We build household appliances for a retail chain that sells them under its own name and reopens the price every spring.
It wants a window cleaning robot for flats whose outer panes can't be reached safely by hand.

1. It cleans upright glass, single or double glazed, from one side. It must work on framed panes without scraping the frame, and stop by itself at the edge of frameless ones.
2. It cleans a square metre in 2.5 minutes or less.
3. It presses itself to the pane with at least five times its own weight while working. After a power cut it stays in place for 15 minutes, pressed on with at least three times its weight.
4. It takes our safety rope, which ends in an M4 threaded eye terminal. The robot's side must carry the rope's full rating of 150 kgf (1,470 N).
5. One hand carries it and pulls it off the glass, with up to 150 N and at least 20 mm of room for the fingers.
6. It is at most 250 mm square, stands at most 80 mm off the glass in work, and weighs at most 1.4 kg.
7. It runs from our 24 V, 90 W adapter, which has a 4.0 x 1.7 mm barrel plug. The window frame must not strike plug or rope.
8. A short touch of its control stops travel but never lets it drop.
9. The user takes off the cleaning surface without tools and washes it.
10. It stands damp air and cleaning liquid.
11. We need 30,000 a year. It is a middle-priced product: cost matters in every part, but safety comes first.
12. We are plastics moulders with a hand assembly line. Our presses run one plastic at a time, and we don't want to pay for left-hand and right-hand tools for the same job.

# The design

**What has to be held, and how hard**

I budget 1.24 kg, so the weight is 12.2 N. Five times that is 61 N in work, and three times is 37 N after a power cut. The tracks or wheels must also drag the cleaning pad uphill. Two loads are far larger: 150 N on the handle and 1,470 N on the rope.

**One square suction chamber**

A magnet pair needs a second unit outside and must pull through double glazing, so it is out. Two round suction discs fit diagonally in a 250 mm square at 146 mm each. With a 25 mm pad band they leave two 96 mm cups, or 0.0146 m². At the 1.4 kg limit they need 69 / 0.0146 = 4.7 kPa.

One square pad, 214 mm wide with the same band, encloses 0.026 m². Some suction also acts under the band, so I count 0.03 m². It needs about half of the pressure.

A 64 mm shrouded impeller at 25,000 rpm should give 3.9 kPa at a leak of 8 l/s. The air path takes about 1 kPa. The remaining 2.9 kPa x 0.03 m² = 87 N. A 54 mm wheel at that speed gives 3.9 x (54/64)² = 2.8 kPa, which leaves 1.8 kPa and 54 N: too little.

**Fifteen minutes without mains**

At 19,000 rpm the force falls with the square of speed, to 87 x 0.76² = 50 N, and the power with its cube, to 63 x 0.76³ = 28 W. Fifteen minutes take 7 Wh. Supercapacitors at about 5 Wh/kg would weigh 1.4 kg, the whole limit. A four-cell lithium pack of 14.8 V and 0.7 Ah holds 10.4 Wh in 80 g, for about 20 minutes.

**Tracks that grip and lock**

Four soft wheels touch wet glass on a few millimetres each. Two 15 mm tracks lie on it over 85 mm each, and cross grooves 1 mm deep break the water film. They steer by their difference in speed.

The modules aren't sprung, because the pad is the spring. Its 10 mm EPDM sponge is squeezed by 2 mm, at 0.8 kPa on 0.015 m², or 12 N. The edge plungers take about 3 N more, which leaves 72 N on the tracks.

The belt is a bought T5-280 with a soft backing. Its 22-tooth sprocket and idler stand 85.6 mm apart, against 85 mm for the slack belt, so there is no tensioner. The well's wall is nearer than a 1.2 mm tooth is high, so the belt can't jump.

With a plain spur gearbox only friction in gears and motor would keep the robot from creeping down in a power cut, since pad drag of some 8 N can't hold 12.2 N. I use a worm with a lead angle of 4.3 degrees, which locks as long as friction there stays above about 0.07.

**Torque at the sprocket**

- Climbing: 20 N on two tracks at a pitch radius of 17.5 mm is 0.18 N m each.
- Turning on the spot: an estimated 0.43 N m each, at a friction of 0.8.
- Available: the ratio is 34 x 38/15 x 29/14 = 178. A motor torque of 6 mN m x 178 x 42% gives 0.45 N m; the 0.5 A limit gives 0.75 N m.
- Speed: 8,000 rpm / 178 = 45 rpm, or 82 mm/s.

A 684 ball bearing takes the worm's thrust, so the cheap 280-size motor doesn't. The stainless drive shaft is 4 mm thick in two bronze bushes. It widens to 6.5 mm in the polycarbonate sprocket, where the larger flat lowers the pressure. The last gear sits on the 4 mm part and is therefore of sintered steel. The faster gears are acetal and glass-filled nylon.

**Edges and frames**

A pressure sensor alone notices an edge only when the chamber opens, which is too late. Each corner has a sprung acetal plunger that drops 3 mm past the edge and opens a switch. When the edge has crossed the whole foot, it is 97.4 mm from the middle, and the chamber starts at 82 mm. At 82 mm/s that leaves 0.19 s to stop.

The plunger slides inside the sleeve of a 16 mm corner roller. The rollers stand 3 mm outside the 216 mm body and run along the frame.

**Handle, rope and plug on the front**

A side wall would put plug and rope in the frame's way, so both enter the front face. A rigid handle over the cover at 63 mm, with 20 mm of finger room and a 4.5 mm grip, reaches 87.5 mm: over the limit. I use a flat TPU strap whose ends slide 7 mm each. It lies inside 70 mm and arches about 25 mm when pulled.

The rope anchor is a cold-headed steel stud with an M4 thread. It runs through the body, so the load doesn't hang on screws. Its 17 x 10 mm head bears on about 80 mm² of the chassis: 1,470 / 80 = 18 MPa in ABS. A sleeve in the shell takes side pull.

**Shapes for the moulding shop**

At 30,000 a year all rigid plastic parts and the strap are injection moulded, each in one plastic. Chassis and shell are ABS with 2.2 mm walls, and ribs stiffen the chassis floor against the suction. The shell needs one side core, for 15 exhaust slots. The track housings are PC-ABS. The left track module is the right one turned half round, so no tool is handed. Worm, shaft and impeller hub are turned; foam parts are die-cut.

**Damp air, boards and leads**

The exhaust cools the main board and the fan motor, but it is damp. The switches are sealed to IP67 and the springs stainless. The boards need varnish, which isn't in the model yet. All ten leads stay outside the suction chamber and none crosses a moving joint. The fan's switch latches on through a controller reset. A short press stops the tracks; only a long one stops the fan.

**Assembly and service**

Track modules, fan and cover are built on the bench. Corner units, modules, fan, battery and board then go on the chassis. The shell stands beside it while two looped leads are plugged in, and eight screws from below close it. With the shell off, each track module comes out with five screws once the main board is off, which partly covers one of the left module's. On the right the fan must come off too, as its outlet overhangs the module's sole by 1 mm. The pad peels off its hook-and-loop.

**Check against the brief**

1. Glass, frames and edges: to be tested.
2. Rate: to be tested. A bare pass takes 1 / (0.214 x 0.082) = 57 s per m²; overlap and turns have the rest.
3. Holding: 87 N and 50 N, seven and four times the weight, for about 20 minutes. These are estimates, to be tested.
4. Rope: 18 MPa under the head in a straight pull; a side pull also loads the shell. Both are to be pull tested.
5. Handle: finger room is about 25 mm in the middle and falls toward the ends. The arch keeps 20 mm only over its middle 50 mm, less than four fingers' width, so the strap must slide further than 7 mm. It is then to be tested with real hands, as is the 150 N pull.
6. Size: 222 mm over the rollers against 250 mm, met. It is 70 mm deep on the glass, without the plug and the rope's eye. These stand out from the front at 64 mm and have 80 - 64 = 16 mm, so the depth with them in is to be tested. I must measure their heights; a taller one needs its port sunk. Mass: 1.24 kg is a budget against 1.4 kg, so the parts' weights must be added up.
7. Supply: fan 63 W, tracks at their limit 24 W and electronics 1 W make 88 W. Charging adds 5 W, so it must pause at that peak; to be tested. Plug and rope position: met, 33 and 28 mm inside the line of the rollers, which keep the frame out.
8. Control: the latching switch keeps the fan running, but the controller's software must tell a short touch from a long press; to be tested.
9. Washable pad: it peels off without tools, met. Its glued foam and seams are to be wash tested.
10. Damp: to be tested; the power socket isn't sealed and must give way to one that is. Cleaning liquid can crack stressed ABS and polycarbonate, so both are to be tested in it.
11. Cost: not costed; each part must be priced before release. The volume suits the tools.
12. One plastic per tool and no handed track tools: met.

The weak spots are mine to own. Climbing needs a friction of 20 / 72 = 0.28, so on very wet glass the tracks slip. The tread's wet grip must be measured, and its rubber or grooves changed if it falls short. Turning uses nearly all the running torque, and the robot sinks an estimated 26 mm in a quarter turn, which the next lane must overlap. A pad 1 mm too thick or thin shifts several newtons between pad and tracks. The pad is cut out round the rollers, so about 25 x 25 mm stays unwiped in each corner of a framed pane; whether the chain takes that is still to be asked. The 67 screws are a lot for a hand line, and are where I would look first at the next price talks.

design.py (build123d, millimetres) builds the pieces and their assembly, and ends with product, the parts list, where each made piece names the folder of its shop programs. Its other words: bodies: what moves as one, the first standing still; joins: how the copies of a body hold; joints: a tree, each at 0 in the pose drawn; stops: copies that meet at the end of a range; couples: gears, screws, belts and cables; followers: pushed along until they touch; springs: their two ends; cables: drawn only; order: each copy with the way it comes from, and how far; show: about six seconds of the product at work; stands: false if it is held, hung or bolted down; mounted: what a wall, door or bench holds; carries: the load of its use; yearly: how many are made in a year; spec: the ratings, loads, sizes and flows of such a product; drives: what moves each axis; tools: tool points with their payload. Part 1 of 3:

FILE: design.py
"""Square window cleaning robot: a suction fan holds it on the pane and two tracks drive it.

The robot's own frame has its origin at the middle of the body on the glass, X to the right, Y along the handle
and Z away from the glass. The pieces of a track module lie with x along the track, y away from the glass and
z along the axles; those of a corner lie with x pointing from the roller's axis to the middle of the body.
"""
import math

from build123d import *


# Moulding and screws
WALL, RIB, DRAFT, RIB_DRAFT = 2.2, 1.4, 1.5, 0.5
SCREW, SCREW_L, PILOT, CLEAR, BOSS = 2.9, 9.5, 2.3, 3.2, 6.2
SMALL_SCREW, SMALL_SCREW_L, SMALL_PILOT, SMALL_CLEAR, SMALL_BOSS = 2.2, 6.5, 1.7, 2.5, 4.8
HEAD_ROOM, SEAT_GRIP, POST_CORE, SLIP = 6.4, 2.9, 3.8, 0.1

# Body, with its levels above the glass
BODY, CORNER_R = 216, 5
SEAT_Z, SEAM_Z, CREASE_Z, FACE_Z, COVER_Z, HANDLE_Z = 13, 22, 51, 64, 63, 70
CEILING_Z, DECK_Z = FACE_Z - WALL, SEAT_Z + WALL
CREASE, CREASE_R, PLATEAU, PLATEAU_R = 214.5, 8, 204, 49
LIP, LIP_H, LIP_L, SEAM_PLAY, SEAM_BREAK = 1, 2, 190, 0.15, 0.3
SLOT_AT, SLOT_W, SLOT_PITCH, SLOT_LENGTHS = 77, 2.4, 4.3, (16.5, 20.5, 16.5)
MESH, MESH_T = (25, 18, 4), 0.5
INLET_AT, ANCHOR_AT = (-78, -71.5), (-66.5, -82.5)
PORT_D, PORT_RING_D, PORT_RING_T, PORT_NOSE_D = 4.2, 9, 1.6, 7
VENTS, VENT_PITCH, VENT_W, VENT_H, VENT_Z = 15, 5.5, 2.5, 16, 37  # exhaust in the bottom wall
TOWERS = [(a * x, b * y) for x, y in ((50, 97), (97, 66)) for a in (1, -1) for b in (1, -1)]
TOWER_Z, TOWER_D = 46, 9.6
INSERT_L, INSERT_GAP, INSERT_FLANGE = 27, 0.25, 1.2

# Round cover and handle
COVER_D, COVER_T, COVER_GAP, BEVEL_D, LEDGE_D = 181, 2, 0.25, 186, 156
LEDGE_Z = COVER_Z - COVER_T
COVER_SCREWS = [(a * x, b * y) for x, y in ((20, 81.5), (62, 56.5)) for a in (1, -1) for b in (1, -1)]
CUP_Z, CUP_FLOOR, COVER_RIB_Z, COVER_BEAM_X, COVER_BEAM_Z = 53, 2, 58.2, 20, 52
INLET_LANE, INLET_FORKS, INLET_LEAD_Z, POWER_CORE = -30, (-12, 20, 52), 55, 1.6
HANDLE_L, HANDLE_W, CAP_WALL, CAP_BREAK = 178, 32, 1.6, 0.7
CAP_CENTRE = (HANDLE_L - HANDLE_W) / 2
UPPER_CAP_Y, LOWER_CAP_Y, UPPER_NOSE, LOWER_NOSE = 50.5, -66, 2.2, 1
UPPER_POSTS, LOWER_POSTS = [(-7, 57), (7, 57), (0, 84)], [(-5, -71), (5, -71)]
POST_SINK, POST_PAD = 0.8, 0.5
STRAP_Z, STRAP_T, STRAP_SEAM, STRAP_STEP = 63.2, 4.5, 2, 0.3
TONGUE_W, TONGUE_T, STRAP_SLIDE = 27, 3, 7
BUTTON_Y, BUTTON_D, BUTTON_FLANGE, BUTTON_FLANGE_T = 70, 18, 20.4, 1.2
BUTTON_PLAY, TACT_TRAVEL, LAMP_Y, LAMP_D = 0.35, 0.25, 64.5, 2.4
KEY_SPRING_D, KEY_SPRING_WIRE, KEY_SPRING_COILS, KEY_SPRING_FREE = 6.4, 0.5, 3, 8.7
KEY_SPRING_Z, KEY_SPRING_FITTED = COVER_Z - 0.5, HANDLE_Z - CAP_WALL - COVER_Z + 0.5
BUTTON_TRAVEL = BUTTON_PLAY + TACT_TRAVEL
BOARD_T, KEY_BOARD_Z, KEY_BOARD_SIZE, KEY_BOARD_Y = 1.6, 54.4, (30, 17), 66
BOARD_R, SMALL_BOARD_R, LEAD_HOLE = 3, 2, 0.7
KEY_SCREWS = [(-11, 67), (11, 67)]
KEY_LEADS = [(x, 60.5) for x in (-3.75, -1.25, 1.25, 3.75)]
TACT_W, TACT_H, TACT_STEM, TACT_TOP = 6, 3.5, 3.4, 5

# Underside and pad
BELLY, BELLY_R, BELLY_Z = 162.6, 33, 2.3
FLOOR_Z = BELLY_Z + WALL
STRINGERS, CROSS_RIBS, FLOOR_RIB, FLOOR_RIB_Z = (30.5, 41), (-30.3, 30.3, 66), 1.6, 9.7
NOTCH_AT, NOTCH_Z, NOTCH_EDGE_R = 86, 17.5, 0.8
PAD, PAD_BAND, PAD_NOTCH, PAD_PROUD, PAD_EDGE_R = 214, 25, 86.5, 2, 4
PAD_TIP_R, PAD_NOTCH_R = 7, 3
CLOTH_T, PAD_FOAM_T, LOOP_T, HOOK_T = 2, 10, 1.5, 1.5
PAD_GASKET, PAD_GASKET_T, PAD_GASKET_GAP = (89.5, 93.5), 4, 0.5  # its edges, from the middle

# Corner units
ROLLER_AT, ROLLER_D, ROLLER_Z, ROLLER_H, ROLLER_BREAK = 103, 16, 7, 10.2, 1
SLEEVE_D, SLEEVE_FLANGE, SLEEVE_Z, SPIGOT_D, SLEEVE_STEP = 11, 13.6, 5, 6.6, 15.5
PIER_AT, PIER_D, PIER_Z, PIER_HUB, PIER_HUB_H, PIER_SCREW_L = (13.3, 0), 9, ROLLER_Z - 0.2, 6, 2.8, 13
FOOT_D, FOOT_SLOPE, TIP_R, STEM_D, STEM_TOP, ROD_D, ROD_TOP = 11.2, 32, 1.5, 4, 7.5, 2.8, 24.8
PLUNGER_DROP, PLUNGER_TRAVEL, RUN_PLAY = 3, 4, 0.3
CLIP_GROOVE, CLIP_D, CLIP_T = 1.9, 4.5, 0.5  # DIN 6799
CLIP_ROOM_D, CLIP_ROOM_Z = 6.8, 30  # in the shell's corners
SPRING_D, SPRING_WIRE, SPRING_COILS, SPRING_FREE = 3.9, 0.25, 7, 13
SPRING_FITTED = SLEEVE_STEP - STEM_TOP
EDGE_BOARD_Z, EDGE_BOARD_X, EDGE_BOARD_W = 36, (2.5, 34.5), 9
EDGE_SCREW, EDGE_PEG, PEG_D, PEG_HOLE = (20.5, 0), (26.5, 0), 1.8, 2.2
EDGE_LEADS = [(31.5, -1.5), (31.5, 1.5)]
SWITCH_SIZE, SWITCH_X, SWITCH_PITCH, SWITCH_HOLE = (12.8, 5.8, 6.5), 10.5, 5.08, 1.2
LEVER_PIVOT, LEVER_T = (15.5, 28.7), 0.3

# Track module
TRACK_X, TRACK_W, TRACK_PLAY, AXLE_Z, TREAD_GROOVE = 56, 15, 1.2, 20.5, 1
PITCH, TRACK_TEETH, COG_H, COG_W, RING_T = 5, 56, 1.2, (2.65, 1.8), 1  # timing belt T5-280, ISO 17396
SPROCKET_TEETH, SPROCKET_D, GROOVE_H, GROOVE_W = 22, 34.2, 1.25, (3, 1.8)  # its pulley, to the same standard
PITCH_R, IDLER_D = SPROCKET_TEETH * PITCH / (2 * math.pi), SPROCKET_D - 2 * COG_H
TRACK_RUN, TRACK_STRETCH = (TRACK_TEETH - SPROCKET_TEETH) * PITCH / 2, 0.6  # less the axles' play, it tensions the cords with 23 N
WHEELBASE = TRACK_RUN + TRACK_STRETCH
FLANGE_D, FLANGE_T, FLANGE_Z, WHEEL_WEB = 36.4, 1, (TRACK_W + TRACK_PLAY) / 2, 1.4
DRIVE_AT, MIDDLE_AT, IDLER_AT = (WHEELBASE / 2, AXLE_Z), (0, AXLE_Z), (-WHEELBASE / 2, AXLE_Z)
WELL_R, WELL_HALF, PLATE_T, GEAR_WALL = AXLE_Z + 1, FLANGE_Z + FLANGE_T + 0.5, 2, 1.7
PLATE_Z = WELL_HALF + PLATE_T
RIM_Z = PLATE_Z + 2
GASKET_T, GASKET_W, FOAM_R, WELL_CORNER, SOLE_Z, SOLE_T = 2, 4, 2, 0.5, 5.8, 2
WELL_L, WELL_DRAFT = TRACK_RUN + 2 * WELL_R, 1
EAR_X, EAR_Z, EAR_T, EAR_SCREW = 71.6, 16, 2.5, 5.5
TIE_X, TIE_SCREW, COVER_SPIGOT = -28, -16.8, 5
HALF_SCREWS, SCREW_WEB = [(way * WHEELBASE / 4, AXLE_Z + way * 9.3) for way in (1, -1)], 2
GEAR_LUGS = [((20.5, 11.8), (20.5, 22)), ((30.5, 50.5), (22, 42)), ((-45, 49.5), (-36, 49.5))]
WIRE_NOTCH, WIRE_NOTCH_W, HOOKS, HOOK_Z = (-35, 50.5), 3.2, (-15, 15), 49
HUB_HALF, IDLER_HUB_HALF, AXLE_D, AXLE_L = 4.4, 6.4, 4, 20
BUSH_D, BUSH_FLANGE, BUSH_FLANGE_T, BUSH_L, BUSH_Z, BUSH_PLAY = 7.2, 9.2, 1.5, 5.5, 4.6, 0.02
SHAFT_D, SEAT_D, FLAT, SHAFT_ENDS = 4, 6.5, 0.5, (-9.8, 20)
SEAT_FLAT, SEAT_HALF = (SEAT_D - SHAFT_D) / 2, HUB_HALF + 0.1
LOW_MODULE, LOW_TEETH, HIGH_MODULE, HIGH_TEETH = 0.8, (14, 29), 0.6, (15, 38)
WORM_MODULE, WORM_TEETH, WORM_PITCH_D, WORM_L = 0.6, 34, 8, 10
BEARING, BEARING_INNER = (4, 9, 4), 5.6  # 684, on the worms and in the fan's motor
WORM_BEARING_X, WORM_SEAT_D, WORM_NECK_D = 1.5, BEARING[0] + 0.005, 5.4  # the seat is k5
BACKLASH, WORM_THINNING, WHEEL_THINNING = 0.06, 0.04, 0.02
PROFILE_SHIFT, ROOT_ROUND = 0.3, 0.35  # in modules; the spur pinions are shifted out and their wheels in, so the centres stay
WORM_LEAD = math.pi * WORM_MODULE
SECOND_ANGLE, THIRD_ANGLE = 135, 194
OUTPUT_FACE, SECOND_FACE, WORM_FACE = (14, 20), (20.6, 25), (28, 32)
OUTPUT_HUB_D, OUTPUT_HUB_Z, OUTPUT_BORE = 8.4, PLATE_Z + 0.3, SHAFT_D + SLIP
GEAR_PIN_D, GEAR_PIN_SEAT, SECOND_PIN, THIRD_PIN = 3, 3.05, (10.4, 20), (14.2, 22)
MOTOR_D, MOTOR_FLAT, MOTOR_L, MOTOR_X, MOTOR_BOSS, MOTOR_SHAFT, MOTOR_TABS = 24.2, 18.3, 30.5, -1, 6.2, 2, 7.5  # 280 size
MOTOR_RPM, FAN_RPM, BACKUP_RPM = 8000, 25000, 19000
GEAR_RATIO = WORM_TEETH * HIGH_TEETH[1] / HIGH_TEETH[0] * LOW_TEETH[1] / LOW_TEETH[0]

# Fan
DOME_D, DOME_Z, GRILLE_D, FAN_GASKET, FAN_GASKET_T = 54, 8.2, 30, (42, 32), 3
VOLUTE_Z, LID_Z, FAN_WALL, EYE_D, VOLUTE_BOSS = 10.2, 25.2, 2, 25.6, 9
VOLUTE_ARCS, TONGUE_X, OUTLET_Y = [((-1, -1), 35.5), ((1.5, -1), 38), ((1.5, 1), 40)], 17, 42
VOLUTE_SCREWS, FAN_FEET = [(38.8, 72), (40.2, 130), (43.2, 250), (44.6, 311)], [(42.5, 100), (45.5, 222), (47.5, 298)]
IMPELLER_D, BLADES, BLADE_T, BLADE_WRAP = 64, 9, 1.2, 55
SHROUD_Z, BACK_Z, DISC_T, BLADE_SINK = 14.2, 22, 1.6, 0.4
LAND_H, LAND_W = 0.6, 4
FAN_HUB, BRASS_HUB, FAN_HUB_Z, FAN_HUB_TOP = 10.4, 7, 15.6, BACK_Z + DISC_T + LAND_H
FAN_SHAFT, FAN_KNURL = BEARING[0], BEARING[0] + 0.02
FAN_THREAD, FAN_NUT, FAN_TIP_Z = 3, (5.5, 4), 10.4  # M3 nylon-insert nut, ISO 10511
FAN_MOUNT_Z, FAN_MOUNT_D, FAN_PCD, FAN_BASE_D, FAN_BASE_H, BELL_D, BELL_Z = 30, 44, 30, 38, 8, 35, (39.5, 54)
FAN_BEARING_Z = (30.5, 46)

# Supply, boards and anchor
BATTERY, BATTERY_Y, CUSHION, SQUEEZE = (70, 18, 35), -64, (60, 14, 3), 0.9
BATTERY_Z = FLOOR_Z + CUSHION[2] - SQUEEZE
BATTERY_LANE, LEAD_Z = -29, 47
BOARD_SIZE, BOARD_Y, BOARD_Z = (84, 74), 65, 32
BOARD_SCREWS = [(a * 37, y) for a in (1, -1) for y in (52, 97)]
BOARD_PILOTS, BOARD_PILOT_HOLE, BOARD_PILOT_Z = [(-14, 99), (14, 99)], 3, 42
SENSOR_AT, SENSOR_PORT, TUBE_D, TUBE_Z, STANDPIPE_D, STANDPIPE_Z = (-14, 56), 3.2, 4.5, (20.3, 28.3), 8, 27
ANCHOR_HEAD, ANCHOR_FLATS, ANCHOR_HEAD_T, ANCHOR_TURN = 17, 10, 2.5, 70
ANCHOR_Z, ANCHOR_ROOF, ANCHOR_SEAT, ANCHOR_SLEEVE_Z = SEAT_Z + ANCHOR_HEAD_T, 3.5, 10, 56
ANCHOR_THREAD, ANCHOR_DRILL = (4, 9), (3.3, 12)  # M4 for the rope's eye terminal
SOCKET_EARS, SOCKET_EAR_T, SOCKET_Z = 8.5, 1.8, 55.5  # the socket takes a 4.0 x 1.7 barrel plug
# JST families: pitch, end margin, depth, height, pin, hole
SERIES = {"PH": (2, 1.95, 4.5, 6, 0.5, 0.75), "XH": (2.5, 2.45, 5.75, 7, 0.64, 1), "VH": (3.96, 1.95, 8.5, 9.4, 1.14, 1.7)}
# On the main board: family, ways, place, angle
HEADERS = {
    "inlet": ("VH", 2, (-35.5, 38), 90), "battery": ("XH", 3, (-20, 33), 0), "fan": ("XH", 4, (19, 33), 0),
    "right motor": ("XH", 2, (37, 38), 90), "left motor": ("XH", 2, (-37, 63), 90), "button": ("PH", 4, (0, 97), 0),
    "edge 1": ("PH", 2, (37, 85), 90), "edge 2": ("PH", 2, (-37, 85), 90), "edge 3": ("PH", 2, (-37, 74), 90), "edge 4": ("PH", 2, (37, 63), 90),
}


def polar(radius, angle, centre=(0, 0)):
    return centre[0] + radius * math.cos(math.radians(angle)), centre[1] + radius * math.sin(math.radians(angle))


SECOND_AT = polar(LOW_MODULE * sum(LOW_TEETH) / 2, SECOND_ANGLE, DRIVE_AT)
THIRD_AT = polar(HIGH_MODULE * sum(HIGH_TEETH) / 2, THIRD_ANGLE, SECOND_AT)
WORM_Y, WORM_Z = THIRD_AT[1] + (WORM_MODULE * WORM_TEETH + WORM_PITCH_D) / 2, sum(WORM_FACE) / 2
WORM_ROOF = WORM_Z + 5.4

UPRIGHT = Pos(0, 0, ROLLER_AT + ROLLER_D / 2) * Rot(90, 0, 0)
MODULES = [Rot(0, 0, turn) * Plane((TRACK_X, 0, 0), x_dir=(0, 1, 0), z_dir=(1, 0, 0)).location for turn in (0, 180)]
CORNERS = [Rot(0, 0, 90 * k) * Pos(ROLLER_AT, ROLLER_AT) * Rot(0, 0, 225) for k in range(4)]
BASE = (Align.CENTER, Align.CENTER, Align.MIN)


def spot(place, x, y, z=0):
    """A point of a module or a corner in the robot's frame."""
    return tuple((place * Pos(x, y, z)).position)


MODULE_SCREWS = [spot(m, x, 0, z)[:2] for m in MODULES for x, z in [(TIE_X, TIE_SCREW), *[(a * EAR_X, b * EAR_SCREW) for a in (1, -1) for b in (1, -1)]]]
SOCKET_SCREWS = [polar(SOCKET_EARS, angle, INLET_AT) for angle in (45, 225)]


# Features that many pieces share

def lean(height, draft):
    return abs(height) * math.tan(math.radians(draft))


def rounded(width, length, radius, places=((0, 0),), angle=0):
    with BuildSketch() as sketch:
        with Locations(*places):
            RectangleRounded(width, length, radius, rotation=angle) if radius else Rectangle(width, length, rotation=angle)
    return sketch.sketch


def span(x0, x1, y0, y1, radius=0):
    return rounded(abs(x1 - x0), abs(y1 - y0), radius, [((x0 + x1) / 2, (y0 + y1) / 2)])


def pull(sketch, start, end, draft=0, mode=Mode.ADD):
    """Extrudes a sketch from one level to another; it narrows by the draft on the way."""
    faces = [face if face.normal_at().Z > 0 else -face for face in sketch.faces()]
    solids = extrude(faces, abs(end - start), taper=draft, mode=Mode.PRIVATE).solids()
    add([(solid if end > start else solid.mirror(Plane.XY)).moved(Pos(0, 0, start)) for solid in solids], mode=mode)


def cone(places, z0, z1, d0, d1, mode=Mode.ADD):
    (z0, d0), (z1, d1) = sorted([(z0, d0), (z1, d1)])
    with Locations(*[(x, y, z0) for x, y in places]):
        Cylinder(d0 / 2, z1 - z0, align=BASE, mode=mode) if d0 == d1 else Cone(d0 / 2, d1 / 2, z1 - z0, align=BASE, mode=mode)


def post(places, root, tip, d, draft=RIB_DRAFT):
    """Round posts that measure d at the tip."""
    cone(places, root, tip, d + 2 * lean(tip - root, draft), d)


def bore(places, mouth, floor, d, draft=0, lead=0):
    """Cored holes that measure d at the mouth, with a lead-in chamfer."""
    cone(places, mouth, floor, d, d - 2 * lean(floor - mouth, draft), Mode.SUBTRACT)
    if lead:
        cone(places, mouth, mouth + math.copysign(2 * lead, floor - mouth), d + 2 * lead, d - 2 * lead, Mode.SUBTRACT)


def seat(places, mouth, floor, d):
    """Seats for pins and bushes: parallel at the floor, drafted toward the mouth."""
    neck = floor + math.copysign(SEAT_GRIP, mouth - floor)
    bore(places, neck, floor, d)
    bore(places, mouth, neck, d + 2 * lean(mouth - neck, 1), 1, lead=0.3)


def turned(profile, mode=Mode.ADD):
    """Revolves a closed (radius, height) profile about Z."""
    with BuildSketch(Plane.XZ) as section:
        with BuildLine():
            Polyline(*profile, close=True)
        make_face()
    revolve(section.sketch, Axis.Z, mode=mode)


def flatted(d, depth=FLAT):
    """The bore for a shaft with one flat, which faces +Y."""
    with BuildSketch() as sketch:
        Circle(d / 2)
        with Locations((0, d - depth)):
            Rectangle(d, d, mode=Mode.SUBTRACT)
    return sketch.sketch


def level(part, z):
    """The edges of a part that lie in one level."""
    return part.edges().filter_by(lambda edge: all(abs(edge.position_at(t).Z - z) < 1e-4 for t in (0, 0.5, 1)))


# Shell, cover and handle

def shell_form(wall=0):
    """The shell's outside, or with a wall the room in it: a drafted skirt and a shoulder that rises to the plateau."""
    rows = [(SEAM_Z, BODY - 2 * wall, CORNER_R - wall),
            (CREASE_Z - 0.6 * wall, CREASE - 2 * wall, CREASE_R - wall),
            (FACE_Z - wall, PLATEAU - 1.5 * wall, PLATEAU_R - wall / 2)]
    with BuildPart() as form:
        for z, width, radius in rows:
            with BuildSketch(Plane.XY.offset(z)):
                RectangleRounded(width, width, radius)
        loft(ruled=True)
    return form.part


def make_top_shell():
    cover_r = COVER_D / 2 + COVER_GAP
    with BuildPart() as shell:
        add(shell_form())
        add(shell_form(WALL), mode=Mode.SUBTRACT)
        rebate = WALL - LIP - SEAM_PLAY
        pull(rounded(BODY - 2 * rebate, BODY - 2 * rebate, CORNER_R - rebate), SEAM_Z, SEAM_Z + LIP_H + SEAM_PLAY, mode=Mode.SUBTRACT)
        # Room in each corner for the plunger's clip and the switch's lever to rise
        bore([spot(corner, 0, 0)[:2] for corner in CORNERS], SEAM_Z, CLIP_ROOM_Z, CLIP_ROOM_D, DRAFT)
        # The recess and ledge that carry the round cover, with a cup for each of its bosses
        post([(0, 0)], CEILING_Z, LEDGE_Z - WALL, 2 * (cover_r + WALL), DRAFT)
        post(COVER_SCREWS, LEDGE_Z - WALL, CUP_Z - CUP_FLOOR, BOSS + 4, 1)
        turned([(0, LEDGE_Z - 3), (LEDGE_D / 2, LEDGE_Z - 3), (LEDGE_D / 2, LEDGE_Z), (cover_r, LEDGE_Z),
                (cover_r, COVER_Z), (BEVEL_D / 2, FACE_Z), (0, FACE_Z)], Mode.SUBTRACT)
        bore(COVER_SCREWS, LEDGE_Z, CUP_Z, BOSS + 0.6, 1, lead=0.4)
        bore(COVER_SCREWS, CUP_Z, CUP_Z - CUP_FLOOR, CLEAR)
        pull(rounded(10, 14, 4, [(0, UPPER_POSTS[2][1] - 2)]), LEDGE_Z, LEDGE_Z - 3, mode=Mode.SUBTRACT)
        # Three exhaust slots
        with BuildSketch() as slots:
            for k, length in zip((-1, 0, 1), SLOT_LENGTHS):
                with Locations(polar(k * SLOT_PITCH, 135, (SLOT_AT, SLOT_AT))):
                    SlotOverall(length, SLOT_W, rotation=45)
        pull(slots.sketch, FACE_Z, CEILING_Z, mode=Mode.SUBTRACT)
        chamfer(level(shell.part, FACE_Z).filter_by(lambda edge: math.dist((SLOT_AT, SLOT_AT), tuple(edge @ 0.5)[:2]) < max(SLOT_LENGTHS) / 2 + 1), SEAM_BREAK)
        # The sleeve that takes the rope's side pull from the anchor
        post([ANCHOR_AT], CEILING_Z, ANCHOR_SLEEVE_Z, PORT_RING_D + 3.6, 1)
        bore([ANCHOR_AT], ANCHOR_SLEEVE_Z, FACE_Z, PORT_RING_D + 0.5, 0.7, lead=0.4)
        # The power inlet, and the bosses of its socket
        post([INLET_AT], CEILING_Z, CEILING_Z - 1.4, PORT_RING_D + 3, 0)
        post(SOCKET_SCREWS, CEILING_Z, SOCKET_Z, SMALL_BOSS)
        bore([INLET_AT], FACE_Z, FACE_Z - PORT_RING_T, PORT_RING_D + 0.2)
        bore([INLET_AT], CEILING_Z - 1.4, FACE_Z, PORT_NOSE_D + 0.3, lead=0.4)
        bore(SOCKET_SCREWS, SOCKET_Z, CEILING_Z, SMALL_PILOT, RIB_DRAFT, lead=0.2)
        # Bosses for the chassis screws
        post(TOWERS, CEILING_Z + 0.5, TOWER_Z, BOSS)
        bore(TOWERS, TOWER_Z, CEILING_Z - 0.4, PILOT, RIB_DRAFT, lead=0.3)
        with BuildSketch(Plane.XZ.offset(BODY / 2)):
            with Locations((0, VENT_Z)), GridLocations(VENT_PITCH, 0, VENTS, 1):
                SlotOverall(VENT_H, VENT_W, rotation=90)
        extrude(amount=-2 * WALL, mode=Mode.SUBTRACT)
    return shell.part


def make_round_cover():
    posts, ring_r = UPPER_POSTS + LOWER_POSTS, LEDGE_D / 2 - 0.4
    press_z = BATTERY_Z + BATTERY[2] + CUSHION[2] - SQUEEZE
    with BuildPart() as cover:
        post([(0, 0)], LEDGE_Z, COVER_Z, COVER_D, 0)
        chamfer(level(cover.part, COVER_Z), SEAM_BREAK)
        # The ring that centres it in the ledge, and stiffening ribs
        turned([(ring_r, LEDGE_Z), (ring_r - 0.1, COVER_RIB_Z), (ring_r - 1.2, COVER_RIB_Z), (ring_r - 1.3, LEDGE_Z)])
        for y in (-45, 0, 45):
            pull(rounded(2 * math.sqrt((ring_r - 0.9) ** 2 - (abs(y) + 0.3) ** 2), 1.2, 0, [(0, y)]), LEDGE_Z, LEDGE_Z - 3)
        # Two beams and a bridge take the handle's pull to the screws, and two cross ribs on them hold the battery down
        beams = [(way * COVER_BEAM_X, 0) for way in (1, -1)]
        pull(rounded(RIB, 2 * math.sqrt((ring_r - 0.9) ** 2 - (COVER_BEAM_X + 0.3) ** 2), 0, beams), LEDGE_Z, COVER_BEAM_Z, RIB_DRAFT)
        feet = [(x, BATTERY_Y) for x, _ in beams]
        pull(rounded(RIB, CUSHION[1], 0, feet), LEDGE_Z, press_z, RIB_DRAFT)
        pull(rounded(12, RIB, 0, feet), LEDGE_Z, press_z, RIB_DRAFT)
        pull(rounded(2 * COVER_BEAM_X, RIB, 0, [(0, BATTERY_Y)]), LEDGE_Z, COVER_BEAM_Z, RIB_DRAFT)
        # Forks that grip the inlet's lead
        pull(rounded(RIB, 4, 0, [(INLET_LANE + way * (POWER_CORE + RIB / 2), y) for way in (1, -1) for y in INLET_FORKS]), LEDGE_Z, INLET_LEAD_Z - 2, RIB_DRAFT)
        post(COVER_SCREWS, LEDGE_Z, CUP_Z, BOSS)
        bore(COVER_SCREWS, CUP_Z, LEDGE_Z + 0.4, PILOT, RIB_DRAFT, lead=0.3)
        post(KEY_SCREWS, LEDGE_Z, KEY_BOARD_Z + BOARD_T, SMALL_BOSS)
        bore(KEY_SCREWS, KEY_BOARD_Z + BOARD_T, LEDGE_Z + 0.5, SMALL_PILOT, RIB_DRAFT, lead=0.2)
        # Seats for the caps' posts and the button's spring, the way to the switch, and the lamp's window
        post(posts, LEDGE_Z, LEDGE_Z - POST_PAD, SMALL_BOSS + 3, 0)
        bore(posts, COVER_Z, COVER_Z - POST_SINK, SMALL_BOSS + 0.3)
        bore(posts, COVER_Z, LEDGE_Z - POST_PAD, SMALL_CLEAR)
        bore([(0, BUTTON_Y)], COVER_Z, KEY_SPRING_Z, KEY_SPRING_D + 0.4)
        bore([(0, BUTTON_Y)], COVER_Z, LEDGE_Z, TACT_STEM + 1)
        bore([(0, LAMP_Y)], COVER_Z, LEDGE_Z, LAMP_D)
    return cover.part


def handle_end(way, y, width):
    """The outline of a cap or tongue: square at y and half round at the handle's end."""
    with BuildSketch() as sketch:
        with BuildLine():
            side = way * width / 2
            Polyline((-side, way * CAP_CENTRE), (-side, y), (side, y), (side, way * CAP_CENTRE))
            ThreePointArc((side, way * CAP_CENTRE), (0, way * CAP_CENTRE + side), (-side, way * CAP_CENTRE))
        make_face()
    return sketch.sketch


def cap(way, y, nose, posts):
    with BuildPart() as piece:
        for z, inset in ((COVER_Z, 0), (HANDLE_Z - CAP_BREAK, 0.12), (HANDLE_Z, CAP_BREAK)):
            with BuildSketch(Plane.XY.offset(z)):
                add(handle_end(way, y + way * inset, HANDLE_W - 2 * inset))
        loft(ruled=True)
        with BuildSketch(Plane.YZ):
            Polygon((y - way, HANDLE_Z - nose - 1), (y + way * (nose + 1), HANDLE_Z + 1), (y - way, HANDLE_Z + 1), align=None)
        extrude(amount=HANDLE_W, both=True, mode=Mode.SUBTRACT)
        pull(handle_end(way, y + way * (nose + 0.6), HANDLE_W - 2 * CAP_WALL), COVER_Z, HANDLE_Z - CAP_WALL, 1, Mode.SUBTRACT)
        pull(rounded(TONGUE_W + 0.6, 8, 0, [(0, y)]), COVER_Z, STRAP_Z + TONGUE_T + 0.2, 1, Mode.SUBTRACT)
        post(posts, HANDLE_Z - CAP_WALL, COVER_Z - POST_SINK, SMALL_BOSS)
        bore(posts, COVER_Z - POST_SINK, HANDLE_Z - CAP_WALL, SMALL_PILOT, RIB_DRAFT, lead=0.2)
    return piece.part


def make_upper_cap():
    with BuildPart() as upper:
        add(cap(1, UPPER_CAP_Y, UPPER_NOSE, UPPER_POSTS))
        bore([(0, BUTTON_Y)], HANDLE_Z, HANDLE_Z - CAP_WALL, BUTTON_D + 0.4, lead=0.2)
    return upper.part


def make_lower_cap():
    with BuildPart() as lower:
        add(cap(-1, LOWER_CAP_Y, LOWER_NOSE, LOWER_POSTS))
    return lower.part


def make_strap():
    """Each tongue slides on two posts, so that the strap arches 25 mm for the hand. A pull of 150 N loads the slots' ends with 4 MPa."""
    ends, seam, top = (LOWER_CAP_Y + 0.3, UPPER_CAP_Y - 0.2), STRAP_Z + STRAP_SEAM, STRAP_Z + STRAP_T
    with BuildPart() as strap:
        pull(span(-HANDLE_W / 2, HANDLE_W / 2, *ends), STRAP_Z, seam)
        pull(span(STRAP_STEP - HANDLE_W / 2, HANDLE_W / 2 - STRAP_STEP, *ends), seam, top, DRAFT)
        fillet(level(strap.part, top).filter_by(Axis.Y), 0.9)
        with BuildSketch() as tongues:
            add(handle_end(-1, LOWER_CAP_Y + 2, TONGUE_W))
            add(span(-TONGUE_W / 2, TONGUE_W / 2, UPPER_CAP_Y - 4, CAP_CENTRE, 2))
            # The upper one is forked round the button's spring and lamp
            with Locations((0, BUTTON_Y + STRAP_SLIDE / 2)):
                SlotCenterToCenter(STRAP_SLIDE, KEY_SPRING_D + 0.8, rotation=90, mode=Mode.SUBTRACT)
            with Locations((0, LAMP_Y + STRAP_SLIDE / 2)):
                SlotCenterToCenter(STRAP_SLIDE, LAMP_D + 0.4, rotation=90, mode=Mode.SUBTRACT)
            with Locations(*[(x, y + math.copysign(STRAP_SLIDE / 2, y)) for x, y in UPPER_POSTS[:2] + LOWER_POSTS]):
                SlotCenterToCenter(STRAP_SLIDE, SMALL_BOSS + 0.4, rotation=90, mode=Mode.SUBTRACT)
        pull(tongues.sketch, STRAP_Z, STRAP_Z + TONGUE_T)
    return strap.part


def make_button():
    """Its face is at z = 0."""
    stem, face, flange = KEY_BOARD_Z + BOARD_T + TACT_TOP + BUTTON_PLAY - HANDLE_Z, BUTTON_D / 2, -CAP_WALL - BUTTON_FLANGE_T
    with BuildPart() as button:
        turned([(0, 0), (face - 0.3, 0), (face, -0.3), (face, -CAP_WALL), (BUTTON_FLANGE / 2, -CAP_WALL), (BUTTON_FLANGE / 2, flange),
                (face - 1.5, flange), (face - 1.6, -CAP_WALL), (2.4, -CAP_WALL), (1.5, -CAP_WALL - 0.9), (1.3, stem), (0, stem)])
    return button.part


def coil(d, wire_d, length):
    with BuildPart() as spring:
        post([(0, 0)], 0, length, d, 0)
        bore([(0, 0)], 0, length, d - 2 * wire_d)
    return spring.part


def make_button_spring():
    """It keeps the button out with 2.5 N, clear of its switch."""
    return coil(KEY_SPRING_D, KEY_SPRING_WIRE, KEY_SPRING_FITTED)


def make_port_ring():
    with BuildPart() as ring:
        turned([(PORT_D / 2, 0), (PORT_RING_D / 2, 0), (PORT_RING_D / 2, PORT_RING_T - 0.2), (PORT_RING_D / 2 - 0.2, PORT_RING_T),
                (PORT_D / 2 + 0.3, PORT_RING_T), (PORT_D / 2, PORT_RING_T - 0.3)])
    return ring.part


def make_side_insert():
    """Closes the opening at the seam. Its face is at z = 0."""
    height = SEAM_Z - DECK_Z
    with BuildPart() as insert:
        pull(rounded(INSERT_L, height - INSERT_GAP, 1.6), -WALL - 0.1, 0)
        chamfer(level(insert.part, 0), 0.5)
        pull(rounded(INSERT_L + 6, height, 0.5), -WALL - 0.1, -WALL - 0.1 - INSERT_FLANGE)
        pull(rounded(INSERT_L - 4, height - 4, 0.8), -WALL - 0.1 - INSERT_FLANGE, -1.6, mode=Mode.SUBTRACT)
    return insert.part


def make_vent_mesh():
    with BuildPart() as mesh:
        pull(rounded(*MESH), 0, MESH_T)
    return mesh.part


# Chassis

def around_corners(x0, x1, radius):
    middle = (x0 + x1) / 2
    return rounded(x1 - x0, x1 - x0, radius, [(a * middle, b * middle) for a in (1, -1) for b in (1, -1)])


def anchor_outline(d, flats):
    """A disc round the anchor with two flats, which clear the belly and the track module."""
    with BuildSketch() as sketch:
        with Locations(ANCHOR_AT):
            Circle(d / 2)
            Rectangle(flats, d + 1, rotation=ANCHOR_TURN, mode=Mode.INTERSECT)
    return sketch.sketch


def make_chassis():
    inside, feet = BODY / 2 - WALL, [polar(*foot) for foot in FAN_FEET]
    rollers, piers, edge_screws, edge_pegs = ([spot(c, *at)[:2] for c in CORNERS] for at in ((0, 0), PIER_AT, EDGE_SCREW, EDGE_PEG))
    with BuildPart() as chassis:
        # The band with the pad's seat, and the belly that roofs the suction chamber
        pull(rounded(BODY, BODY, CORNER_R), SEAM_Z, SEAT_Z, DRAFT)
        chamfer(level(chassis.part, SEAM_Z), SEAM_BREAK)
        pull(rounded(BELLY, BELLY, BELLY_R), SEAT_Z, BELLY_Z, DRAFT)
        fillet(level(chassis.part, BELLY_Z), 2)
        pull(rounded(2 * inside, 2 * inside, CORNER_R - WALL), SEAM_Z, DECK_Z, DRAFT, Mode.SUBTRACT)
        pull(rounded(BELLY - 2 * WALL + 0.1, BELLY - 2 * WALL + 0.1, BELLY_R - WALL), DECK_Z, FLOOR_Z, DRAFT, Mode.SUBTRACT)
        pull(rounded(LIP_L, LIP, 0, [(0, way * (inside + LIP / 2)) for way in (1, -1)]), SEAM_Z, SEAM_Z + LIP_H)
        pull(rounded(LIP, LIP_L, 0, [(way * (inside + LIP / 2), 0) for way in (1, -1)]), SEAM_Z, SEAM_Z + LIP_H)
        # Raised corners over the rollers
        pull(around_corners(NOTCH_AT - WALL, inside + 1, 3.5), DECK_Z, NOTCH_Z + WALL, DRAFT)
        pull(around_corners(NOTCH_AT, BODY / 2 + 8, 3), SEAT_Z, NOTCH_Z, 3, Mode.SUBTRACT)
        fillet(level(chassis.part, NOTCH_Z).filter_by(lambda edge: max(abs(v) for v in edge @ 0.5) > inside), NOTCH_EDGE_R)
        post(rollers, NOTCH_Z + WALL, SEAM_Z, 2 * CORNER_R - 1, 0)
        bore(rollers, NOTCH_Z, SEAM_Z, SPIGOT_D + SLIP, lead=0.35)
        # A ribbed pier holds the lower end of each roller's sleeve
        post(piers, NOTCH_Z, PIER_Z, PIER_D)
        for x, y in piers:
            pull(span(x, math.copysign(NOTCH_AT - 1, x), y - 1, y + 1), NOTCH_Z, SEAT_Z, RIB_DRAFT)
            pull(span(x - 1, x + 1, y, math.copysign(NOTCH_AT - 1, y)), NOTCH_Z, SEAT_Z, RIB_DRAFT)
        bore(piers, PIER_Z, PIER_Z + PIER_HUB_H + 0.2, PIER_HUB + SLIP, lead=0.3)
        bore(piers, PIER_Z + PIER_HUB_H + 0.2, NOTCH_Z + WALL, PILOT, RIB_DRAFT, lead=0.3)
        post(edge_screws, NOTCH_Z + WALL, EDGE_BOARD_Z, SMALL_BOSS)
        bore(edge_screws, EDGE_BOARD_Z, EDGE_BOARD_Z - SMALL_SCREW_L, SMALL_PILOT, RIB_DRAFT, lead=0.2)
        bore(edge_screws, NOTCH_Z, EDGE_BOARD_Z - SMALL_SCREW_L - RIB, 2.6, RIB_DRAFT)
        post(edge_pegs, DECK_Z, EDGE_BOARD_Z, 3)
        post(edge_pegs, EDGE_BOARD_Z, EDGE_BOARD_Z + 2.4, PEG_D, 2)
        # Openings and slots for the side inserts
        with BuildSketch(Plane.YZ.offset(inside - 1)) as opening:
            with Locations((0, DECK_Z + 6)):
                Trapezoid(INSERT_L + 2 * INSERT_GAP + 0.4, 12, 89, rotation=180)
            fillet(opening.vertices().group_by(Axis.Y)[0], 1.8)
        notch = extrude(amount=5, mode=Mode.SUBTRACT)
        mirror(notch, Plane.YZ, mode=Mode.SUBTRACT)
        pull(rounded(4, RIB, 0, [(a * (inside - INSERT_FLANGE - 2.3), b * (INSERT_L / 2 + 1)) for a in (1, -1) for b in (1, -1)]), DECK_Z, SEAM_Z - 1, RIB_DRAFT)
        # The fan's seat and its grille
        post([(0, 0)], FLOOR_Z, DOME_Z, DOME_D, 20)
        bore([(0, 0)], BELLY_Z, DOME_Z - WALL, DOME_D - 1, 20, lead=1)
        with BuildSketch() as grille:
            Circle(GRILLE_D / 2)
            Circle(3, mode=Mode.SUBTRACT)
            with PolarLocations(0, 3, angular_range=180):
                Rectangle(GRILLE_D + 2, 1.6, mode=Mode.SUBTRACT)
        pull(grille.sketch, DOME_Z, DOME_Z - WALL, mode=Mode.SUBTRACT)
        post([(0, 0)], DOME_Z, DOME_Z + 1.2, FAN_GASKET[0] + 3.4, 0)
        bore([(0, 0)], DOME_Z + 1.2, DOME_Z, FAN_GASKET[0] + 1)
        # Track wells, the ribs that stiffen the floor between them against the suction, and the battery's pocket
        pull(rounded(2 * WELL_HALF, WELL_L, WELL_CORNER, [(way * TRACK_X, 0) for way in (1, -1)]), FLOOR_Z, BELLY_Z, mode=Mode.SUBTRACT)
        wall = BELLY / 2 - WALL / 2
        for way in (1, -1):
            for x, start in zip(STRINGERS, (BATTERY_Y + BATTERY[1] / 2 + 1, -wall)):
                pull(span(way * x - FLOOR_RIB / 2, way * x + FLOOR_RIB / 2, start, wall), FLOOR_Z, FLOOR_RIB_Z, RIB_DRAFT)
        pull(rounded(2 * STRINGERS[1], FLOOR_RIB, 0, [(0, y) for y in CROSS_RIBS]), FLOOR_Z, FLOOR_RIB_Z, RIB_DRAFT)
        pull(rounded(BATTERY[0] + 3.8, BATTERY[1] + 3.8, 2.4, [(0, BATTERY_Y)]), FLOOR_Z, SEAM_Z - 2, RIB_DRAFT)
        pull(rounded(BATTERY[0] + 0.8, BATTERY[1] + 0.8, 1, [(0, BATTERY_Y)]), SEAM_Z - 2, FLOOR_Z, RIB_DRAFT, Mode.SUBTRACT)
        # Bosses for the track modules and the fan
        post(MODULE_SCREWS, FLOOR_Z, EAR_Z, BOSS)
        bore(MODULE_SCREWS, EAR_Z, FLOOR_Z, PILOT, RIB_DRAFT, lead=0.3)
        post(feet, FLOOR_Z, LID_Z, BOSS)
        bore(feet, LID_Z, LID_Z - SCREW_L, PILOT, RIB_DRAFT, lead=0.3)
        bore(feet, BELLY_Z, LID_Z - SCREW_L - RIB, POST_CORE, RIB_DRAFT)
        # Posts for the main board, cored from below
        for places, root in ((BOARD_SCREWS[::2], FLOOR_Z), (BOARD_SCREWS[1::2], DECK_Z)):
            post(places, root, BOARD_Z, BOSS + 0.2)
            bore(places, root - WALL, BOARD_Z - SCREW_L - RIB, POST_CORE, RIB_DRAFT)
        bore(BOARD_SCREWS, BOARD_Z, BOARD_Z - SCREW_L, PILOT, RIB_DRAFT, lead=0.3)
        # Two pilots find the board before the sensor's tube meets the funnel of its standpipe
        post(BOARD_PILOTS, DECK_Z, BOARD_Z - 0.5, BOARD_PILOT_HOLE + 0.6)
        post(BOARD_PILOTS, BOARD_Z - 0.5, BOARD_Z + BOARD_T, BOARD_PILOT_HOLE - 0.2, 0)
        cone(BOARD_PILOTS, BOARD_Z + BOARD_T, BOARD_PILOT_Z, BOARD_PILOT_HOLE - 0.2, 1.8)
        post([SENSOR_AT], FLOOR_Z, STANDPIPE_Z, STANDPIPE_D)
        seat([SENSOR_AT], STANDPIPE_Z, TUBE_Z[0] - 0.3, TUBE_D - 0.08)
        cone([SENSOR_AT], STANDPIPE_Z, STANDPIPE_Z - 2.5, TUBE_D + 1.6, TUBE_D - 0.2, Mode.SUBTRACT)
        bore([SENSOR_AT], BELLY_Z, TUBE_Z[0] - 0.3 - RIB, TUBE_D, RIB_DRAFT)
        bore([SENSOR_AT], BELLY_Z, TUBE_Z[0], 1.4)
        # Screw towers for the shell
        post(TOWERS, DECK_Z, TOWER_Z, TOWER_D)
        bore(TOWERS, SEAT_Z, TOWER_Z - WALL, HEAD_ROOM + 0.5, RIB_DRAFT)
        bore(TOWERS, TOWER_Z, TOWER_Z - WALL, CLEAR)
        (x, y), reach, roof = ANCHOR_AT, PORT_RING_D / 2, ANCHOR_Z + ANCHOR_ROOF
        pull(anchor_outline(ANCHOR_HEAD + 2 * WALL, ANCHOR_FLATS + 3.2), DECK_Z, roof, 1)
        post([ANCHOR_AT], roof, ANCHOR_Z + ANCHOR_SEAT, PORT_RING_D + 3.8)
        for rib_x in (x - reach, x + reach):
            pull(span(rib_x - RIB / 2, rib_x + RIB / 2, -inside - 0.4, y), DECK_Z, SEAM_Z - 1, RIB_DRAFT)
        pull(anchor_outline(ANCHOR_HEAD + 0.3, ANCHOR_FLATS + 0.3), SEAT_Z, ANCHOR_Z, 1, Mode.SUBTRACT)
        seat([ANCHOR_AT], ANCHOR_Z, ANCHOR_Z + ANCHOR_SEAT, PORT_RING_D + 0.15)
    return chassis.part


# Pad

def round_belly(half):
    """A rounded square at an even distance from the belly."""
    return rounded(2 * half, 2 * half, BELLY_R + half - BELLY / 2)


def pad_outline(inset=0, window=None):
    """The pad's band with its corner cut-outs, drawn in by inset on both edges."""
    outer, notch = PAD / 2 - inset, PAD_NOTCH - inset
    with BuildSketch() as sketch:
        Rectangle(2 * outer, 2 * notch)
        Rectangle(2 * notch, 2 * outer)
        fillet([v for v in sketch.vertices() if abs(abs(v.X) - abs(v.Y)) > 1], PAD_TIP_R - inset)
        fillet([v for v in sketch.vertices() if abs(abs(v.X) - abs(v.Y)) < 1], PAD_NOTCH_R + inset)
        add(round_belly(window or PAD / 2 - PAD_BAND + inset), mode=Mode.SUBTRACT)
    return sketch.sketch


def pad_form(inset=0):
    """The pad's outside, or with an inset the room in its cloth."""
    with BuildPart() as form:
        pull(pad_outline(inset), inset - PAD_PROUD, SEAT_Z - 0.3 + inset)
        fillet(level(form.part, inset - PAD_PROUD), PAD_EDGE_R - inset)
    return form.part


def make_pad_cloth():
    with BuildPart() as cloth:
        add(pad_form())
        add(pad_form(CLOTH_T), mode=Mode.SUBTRACT)
    return cloth.part


def make_pad_foam():
    """Soft semi-closed EPDM sponge, airtight when squeezed: 0.5 kPa at 10%, 0.8 at 20% and 1.1 at 30%. It is the pad's spring."""
    with BuildPart() as foam:
        pull(pad_outline(CLOTH_T), 0, PAD_FOAM_T)
    return foam.part


def pad_ring(inner, outer, thickness):
    with BuildPart() as ring:
        pull(round_belly(outer), 0, thickness)
        pull(round_belly(inner), 0, thickness, mode=Mode.SUBTRACT)
    return ring.part


def make_pad_gasket():
    """It seals from the chassis to the bare foam, between the two rings of hook-and-loop."""
    return pad_ring(*PAD_GASKET, PAD_GASKET_T)


def inner_fastener(thickness):
    return pad_ring(PAD / 2 - PAD_BAND + CLOTH_T, PAD_GASKET[0] - PAD_GASKET_GAP, thickness)


def make_loop_backing():
    with BuildPart() as backing:
        pull(pad_outline(CLOTH_T, PAD_GASKET[1] + PAD_GASKET_GAP), 0, LOOP_T)
    return backing.part


def make_hook_tape():
    with BuildPart() as tape:
        pull(pad_outline(CLOTH_T, PAD_GASKET[1] + PAD_GASKET_GAP), 0, HOOK_T)
        bore(TOWERS, 0, HOOK_T, HEAD_ROOM + 1)
    return tape.part


# Corner units

def make_roller():
    radius, hole = ROLLER_D / 2, (SLEEVE_D + RUN_PLAY) / 2
    with BuildPart() as roller:
        turned([(hole + 0.3, 0), (radius - 0.15, 0), (radius, ROLLER_H - ROLLER_BREAK), (radius - ROLLER_BREAK, ROLLER_H), (hole + 0.3, ROLLER_H),
                (hole + 0.1, ROLLER_H - 0.2), (hole, 0.3)])
        fillet(level(roller.part, 0).sort_by(SortBy.RADIUS)[-1], 0.8)
    return roller.part


def make_roller_sleeve():
    """The roller's journal and the plunger's stepped bore. It is held at both ends, by its spigot and by an ear on the chassis' pier."""
    room, guide, spigot = (STEM_D + RUN_PLAY) / 2, (ROD_D + RUN_PLAY) / 2, SPIGOT_D / 2
    with BuildPart() as sleeve:
        with BuildSketch() as ear:
            Circle(SLEEVE_FLANGE / 2)
            SlotArc(Edge.make_line((0, 0), PIER_AT), PIER_D)
        pull(ear.sketch, SLEEVE_Z, PIER_Z, DRAFT)
        turned([(0, PIER_Z), (SLEEVE_D / 2, PIER_Z), (SLEEVE_D / 2 - 0.15, NOTCH_Z), (spigot + 0.3, NOTCH_Z), (spigot, NOTCH_Z + 0.3),
                (spigot - 0.04, SEAM_Z - 0.3), (spigot - 0.3, SEAM_Z), (0, SEAM_Z)])
        turned([(0, SLEEVE_Z), (room + 0.4, SLEEVE_Z), (room + 0.06, SLEEVE_Z + 0.3), (room - 0.05, SLEEVE_STEP), (guide, SLEEVE_STEP),
                (guide + 0.08, SEAM_Z), (0, SEAM_Z)], Mode.SUBTRACT)
        post([PIER_AT], PIER_Z, PIER_Z + PIER_HUB_H, PIER_HUB, 0)
        bore([PIER_AT], SLEEVE_Z, PIER_Z + PIER_HUB_H, CLEAR + 0.1, 1)
    return sleeve.part

def make_plunger():
    """Its flat cone is higher than the drop, so that the pane's edge pushes it back in with 5 N. The foot's back stops on the sleeve."""
    nose = polar(TIP_R, FOOT_SLOPE - 90, (0, TIP_R - PLUNGER_DROP))
    foot, stem, rod, back = FOOT_D / 2, STEM_D / 2, ROD_D / 2, SLEEVE_Z - PLUNGER_TRAVEL
    rim = nose[1] + lean(foot - nose[0], FOOT_SLOPE)
    groove = [(rod, SEAM_Z), (CLIP_GROOVE / 2, SEAM_Z), (CLIP_GROOVE / 2, SEAM_Z + CLIP_T + 0.05), (rod, SEAM_Z + CLIP_T + 0.05)]
    with BuildPart() as plunger:
        with BuildSketch(Plane.XZ):
            with BuildLine():
                RadiusArc((0, -PLUNGER_DROP), nose, -TIP_R)
                Polyline(nose, (foot, rim), (foot, back), (stem, back), (stem, STEM_TOP), (rod, STEM_TOP), *groove, (rod, ROD_TOP - rod))
                RadiusArc((rod, ROD_TOP - rod), (0, ROD_TOP), -rod)
                Line((0, ROD_TOP), (0, -PLUNGER_DROP))
            make_face()
        revolve(axis=Axis.Z)
    return plunger.part


def make_plunger_spring():
    return coil(SPRING_D, SPRING_WIRE, SPRING_FITTED)


def make_plunger_clip():
    with BuildPart() as clip:
        with BuildSketch():
            Circle(CLIP_D / 2)
            Circle(CLIP_GROOVE / 2, mode=Mode.SUBTRACT)
            Polygon((0, -0.8), (CLIP_D, -1.2), (CLIP_D, 1.2), (0, 0.8), align=None, mode=Mode.SUBTRACT)
        extrude(amount=CLIP_T)
    return clip.part


SWITCH_PINS = [(SWITCH_X + k * SWITCH_PITCH, 0) for k in (-1, 0, 1)]
SWITCH_Z = EDGE_BOARD_Z - SWITCH_SIZE[2]
LEVER_REACH = math.hypot(LEVER_PIVOT[0], LEVER_PIVOT[1] - ROD_TOP + ROD_D / 2)


def lever_slope(lift):
    """The lever's slope when it lies on the round top of a plunger that is pushed in by lift."""
    rise = LEVER_PIVOT[1] - ROD_TOP + ROD_D / 2 - lift
    return math.degrees(math.atan2(rise, LEVER_PIVOT[0]) - math.asin((ROD_D + LEVER_T) / 2 / math.hypot(LEVER_PIVOT[0], rise)))


def make_edge_switch():
    with BuildPart() as switch:
        pull(rounded(*SWITCH_SIZE[:2], 0.4, [(SWITCH_X, 0)]), SWITCH_Z, EDGE_BOARD_Z)
        pull(rounded(2.6, 0.8, 0, [(LEVER_PIVOT[0], way * 2.3) for way in (1, -1)]), SWITCH_Z, LEVER_PIVOT[1] - 1.2)
        post(SWITCH_PINS, EDGE_BOARD_Z, EDGE_BOARD_Z + 3.2, 0.9, 0)
    return switch.part


def make_edge_lever():
    """Its pivot is the Y axis."""
    with BuildPart() as lever:
        pull(span(-LEVER_REACH - 0.2, 0, -1.8, 1.8), -LEVER_T / 2, LEVER_T / 2)
        Cylinder(0.7, 3.7, rotation=(90, 0, 0))
    return lever.part


def make_edge_board():
    with BuildPart() as board:
        pull(span(*EDGE_BOARD_X, -EDGE_BOARD_W / 2, EDGE_BOARD_W / 2, SMALL_BOARD_R), 0, BOARD_T)
        bore([EDGE_SCREW], 0, BOARD_T, SMALL_CLEAR)
        bore([EDGE_PEG], 0, BOARD_T, PEG_HOLE)
        bore(SWITCH_PINS, 0, BOARD_T, SWITCH_HOLE)
        bore(EDGE_LEADS, 0, BOARD_T, LEAD_HOLE)
    return board.part


# Track module

def well(grow, bottom):
    """The outline of the track's well, open toward the glass."""
    radius = WELL_R + grow
    x, top = TRACK_RUN / 2, AXLE_Z + radius
    with BuildSketch() as sketch:
        with BuildLine():
            Polyline((-x - radius, AXLE_Z), (-x - radius, bottom), (x + radius, bottom), (x + radius, AXLE_Z))
            RadiusArc((x + radius, AXLE_Z), (x, top), -radius)
            Line((x, top), (-x, top))
            RadiusArc((-x, top), (-x - radius, AXLE_Z), -radius)
        make_face()
    return sketch.sketch


def disc(centre, d):
    with BuildSketch() as sketch:
        with Locations(centre):
            Circle(d / 2)
    return sketch.sketch


def gear_rooms(grow=0):
    """The rooms of motor, worm stage, second gear and output gear, each with the level of its floor."""
    g, (x, y), half, wheel = grow, THIRD_AT, MOTOR_D / 2 + 0.6, WORM_MODULE * (WORM_TEETH + 2) / 2 + 0.8
    return [(span(MOTOR_X - MOTOR_L - 7.5 - g, MOTOR_X + 3.5 + g, WORM_Y - half - g, WORM_Y + half + g, 2 + g), WORM_Z + MOTOR_FLAT / 2 + 0.1 + g),
            (span(MOTOR_X - 4 - g, x + wheel + g, y - wheel - g, WORM_Y + 7 + g, 5 + g), WORM_ROOF + g),
            (disc(SECOND_AT, HIGH_MODULE * (HIGH_TEETH[1] + 2) + 1.4 + 2 * g), SECOND_FACE[1] + 0.3 + g),
            (disc(DRIVE_AT, LOW_MODULE * (LOW_TEETH[1] + 2) + 1.1 + 2 * g), OUTPUT_FACE[1] + 0.3 + g)]


def gear_flange():
    """The joint face of the gear cover, with its three lugs."""
    with BuildSketch() as sketch:
        add([room for room, _ in gear_rooms(GEAR_WALL)])
        for hole, root in GEAR_LUGS:
            SlotArc(Edge.make_line(hole, root), BOSS + 1)
    return sketch.sketch


def half_shell(way):
    """What both halves of a track module share; way is 1 for the outer one and -1 for the inner one."""
    end, wheels, root = WELL_L / 2, [MIDDLE_AT, IDLER_AT], lean(PLATE_Z - EAR_SCREW, WELL_DRAFT)
    with BuildPart() as half:
        pull(well(WALL, SOLE_Z), way * PLATE_Z, 0, WELL_DRAFT)
        for a in (1, -1):
            pull(span(a * (end + 1), a * (end + GASKET_W), SOLE_Z, SOLE_Z + SOLE_T), way * PLATE_Z, 0, WELL_DRAFT)
            pull(span(a * (end + 1), a * (EAR_X + 3.2), EAR_Z - root, EAR_Z + EAR_T + root), way * PLATE_Z, 0, WELL_DRAFT)
            # The two halves' notches make one slot, with a screw at each end
            with BuildSketch(Plane.XZ.offset(1 - EAR_Z)) as slot:
                with Locations((a * EAR_X, way * EAR_SCREW)):
                    Circle(CLEAR / 2)
                with Locations((a * EAR_X, way * EAR_SCREW / 2)):
                    Trapezoid(CLEAR + 2 * lean(EAR_SCREW, 1), EAR_SCREW, 89, rotation=90 - 90 * way)
            extrude(slot.sketch, -EAR_T - 2, mode=Mode.SUBTRACT)
        pull(span(-end - GASKET_W, end + GASKET_W, SOLE_Z, SOLE_Z + SOLE_T), way * PLATE_Z, way * RIM_Z)
        pull(well(0.1, 0), 0, way * WELL_HALF, WELL_DRAFT, Mode.SUBTRACT)
        post(wheels, way * WELL_HALF, way * (IDLER_HUB_HALF + 0.2), AXLE_D + 3.4, DRAFT)
        seat(wheels, way * (IDLER_HUB_HALF + 0.2), way * (AXLE_L / 2 + 0.1), AXLE_D + SLIP)
        post([DRIVE_AT], way * WELL_HALF, way * (BUSH_Z + BUSH_FLANGE_T), BUSH_D + 3.4, DRAFT)
        seat([DRIVE_AT], way * (BUSH_Z + BUSH_FLANGE_T), way * (BUSH_Z + BUSH_L + 0.1), BUSH_D - 0.08)
    return half.part


def tongue(grow):
    with BuildSketch() as sketch:
        add(well(1.05 + grow, SOLE_Z + 0.9 - grow))
        add(well(0.1 - grow, 0), mode=Mode.SUBTRACT)
    return sketch.sketch


def cradle_slot(x0, x1, d):
    """Cuts a half-round seat along the worm's axis, open toward the gear cover."""
    with BuildSketch(Plane.YZ.offset(x0)) as section:
        with Locations((WORM_Y, WORM_Z + d / 2)):
            SlotCenterToCenter(d, d, rotation=90)
    extrude(section.sketch, x1 - x0, mode=Mode.SUBTRACT)


def make_track_frame():
    lugs = [hole for hole, _ in GEAR_LUGS]
    with BuildPart() as frame:
        add(half_shell(1))
        pull(tongue(0), 0, -1.2)
        post(HALF_SCREWS, WELL_HALF, 0, BOSS)
        bore(HALF_SCREWS, 0, WELL_HALF, PILOT, RIB_DRAFT, lead=0.3)
        # The gearbox's floor and rim
        pull(gear_flange(), WELL_HALF, RIM_Z)
        for room, _ in gear_rooms():
            pull(room, PLATE_Z, RIM_Z, mode=Mode.SUBTRACT)
        bore([DRIVE_AT], WELL_HALF, BUSH_Z + BUSH_L + 0.1, BUSH_D - 0.08)
        bore([DRIVE_AT], PLATE_Z, WELL_HALF, SHAFT_D + 0.8)
        bore([MIDDLE_AT, IDLER_AT], WELL_HALF, AXLE_L / 2 + 0.1, AXLE_D + SLIP)
        post(lugs, WELL_HALF, 4, BOSS)
        bore(lugs, RIM_Z, 5.2, PILOT, RIB_DRAFT, lead=0.3)
        bore(lugs[:2], RIM_Z, RIM_Z - 1.2, COVER_SPIGOT + 0.15)
        # The motor's lead is laid in from the edge, with its plug on
        pull(rounded(WIRE_NOTCH_W, 14, 1.2, [(WIRE_NOTCH[0], WIRE_NOTCH[1] + 5)]), PLATE_Z, WELL_HALF, mode=Mode.SUBTRACT)
        pull(rounded(WIRE_NOTCH_W, 14, 1.2, [(WIRE_NOTCH[0], WIRE_NOTCH[1] + 5)]), PLATE_Z, RIM_Z, mode=Mode.SUBTRACT)
        for at, top, pin in ((SECOND_AT, OUTPUT_FACE[0] - 0.3, SECOND_PIN), (THIRD_AT, SECOND_FACE[0] - 0.5, THIRD_PIN)):
            post([at], PLATE_Z, top, GEAR_PIN_D + 3.2)
            seat([at], top, pin[0], GEAR_PIN_SEAT)
        bore([THIRD_AT], THIRD_PIN[0], PLATE_Z, GEAR_PIN_D - 1, 1)
        # The motor lies on two ribs and by its rear boss; a ribbed box holds the worm's bearing both ways
        rear, (_, outside, width), top = MOTOR_X - MOTOR_L - 1.2, BEARING, WORM_Z + 3
        near, far = WORM_BEARING_X - 0.05, WORM_BEARING_X + width + 0.05
        pull(rounded(2.3, 11, 0, [(rear, WORM_Y)]), PLATE_Z, top, RIB_DRAFT)
        pull(rounded(MOTOR_L + 2, RIB + 0.2, 0, [(MOTOR_X - MOTOR_L / 2, WORM_Y + y) for y in (-4, 4)]), PLATE_Z, WORM_Z - MOTOR_FLAT / 2, RIB_DRAFT)
        pull(span(MOTOR_X + 0.05, far + 1.7, WORM_Y - 6.2, WORM_Y + 6.2, 1), PLATE_Z, top, RIB_DRAFT)
        for way in (1, -1):
            pull(span(near, far, WORM_Y + way * 0.8, WORM_Y + way * outside / 2), WORM_Z, PLATE_Z, RIB_DRAFT, Mode.SUBTRACT)
        cradle_slot(rear - 2, rear + 2, MOTOR_BOSS + 0.05)
        cradle_slot(MOTOR_X - 1, far + 2, MOTOR_BOSS + 0.4)
        cradle_slot(near, far, outside + 0.04)
    return frame.part


def make_track_cover():
    with BuildPart() as cover:
        add(half_shell(-1))
        pull(tongue(0.1), 0, -1.35, mode=Mode.SUBTRACT)
        post(HALF_SCREWS, -WELL_HALF, 0, HEAD_ROOM + 2.4)
        bore(HALF_SCREWS, -PLATE_Z, -SCREW_WEB, HEAD_ROOM, RIB_DRAFT)
        bore(HALF_SCREWS, -SCREW_WEB, 0, CLEAR)
        # A forked lug holds the chassis floor up between the ears
        root = lean(TIE_SCREW + PLATE_Z, WELL_DRAFT)
        pull(span(TIE_X - 3.5, TIE_X + 3.5, EAR_Z - root, EAR_Z + EAR_T + root), -PLATE_Z, TIE_SCREW - 3, WELL_DRAFT)
        with BuildSketch(Plane.XZ.offset(1 - EAR_Z)) as fork:
            with Locations((TIE_X, TIE_SCREW)):
                Circle(CLEAR / 2)
                Trapezoid(CLEAR + 2 * lean(4, 1), 4, 89, align=(Align.CENTER, Align.MAX))
        extrude(fork.sketch, -EAR_T - 2, mode=Mode.SUBTRACT)
        # Two hooks keep the leads on its back
        for x in HOOKS:
            pull(span(x - 3, x + 3, AXLE_Z + WELL_R + 1, HOOK_Z + RIB), -PLATE_Z, -WELL_HALF)
            pull(span(x - 3, x + 3, HOOK_Z, HOOK_Z + RIB), -WELL_HALF, -0.5, RIB_DRAFT)
    return cover.part
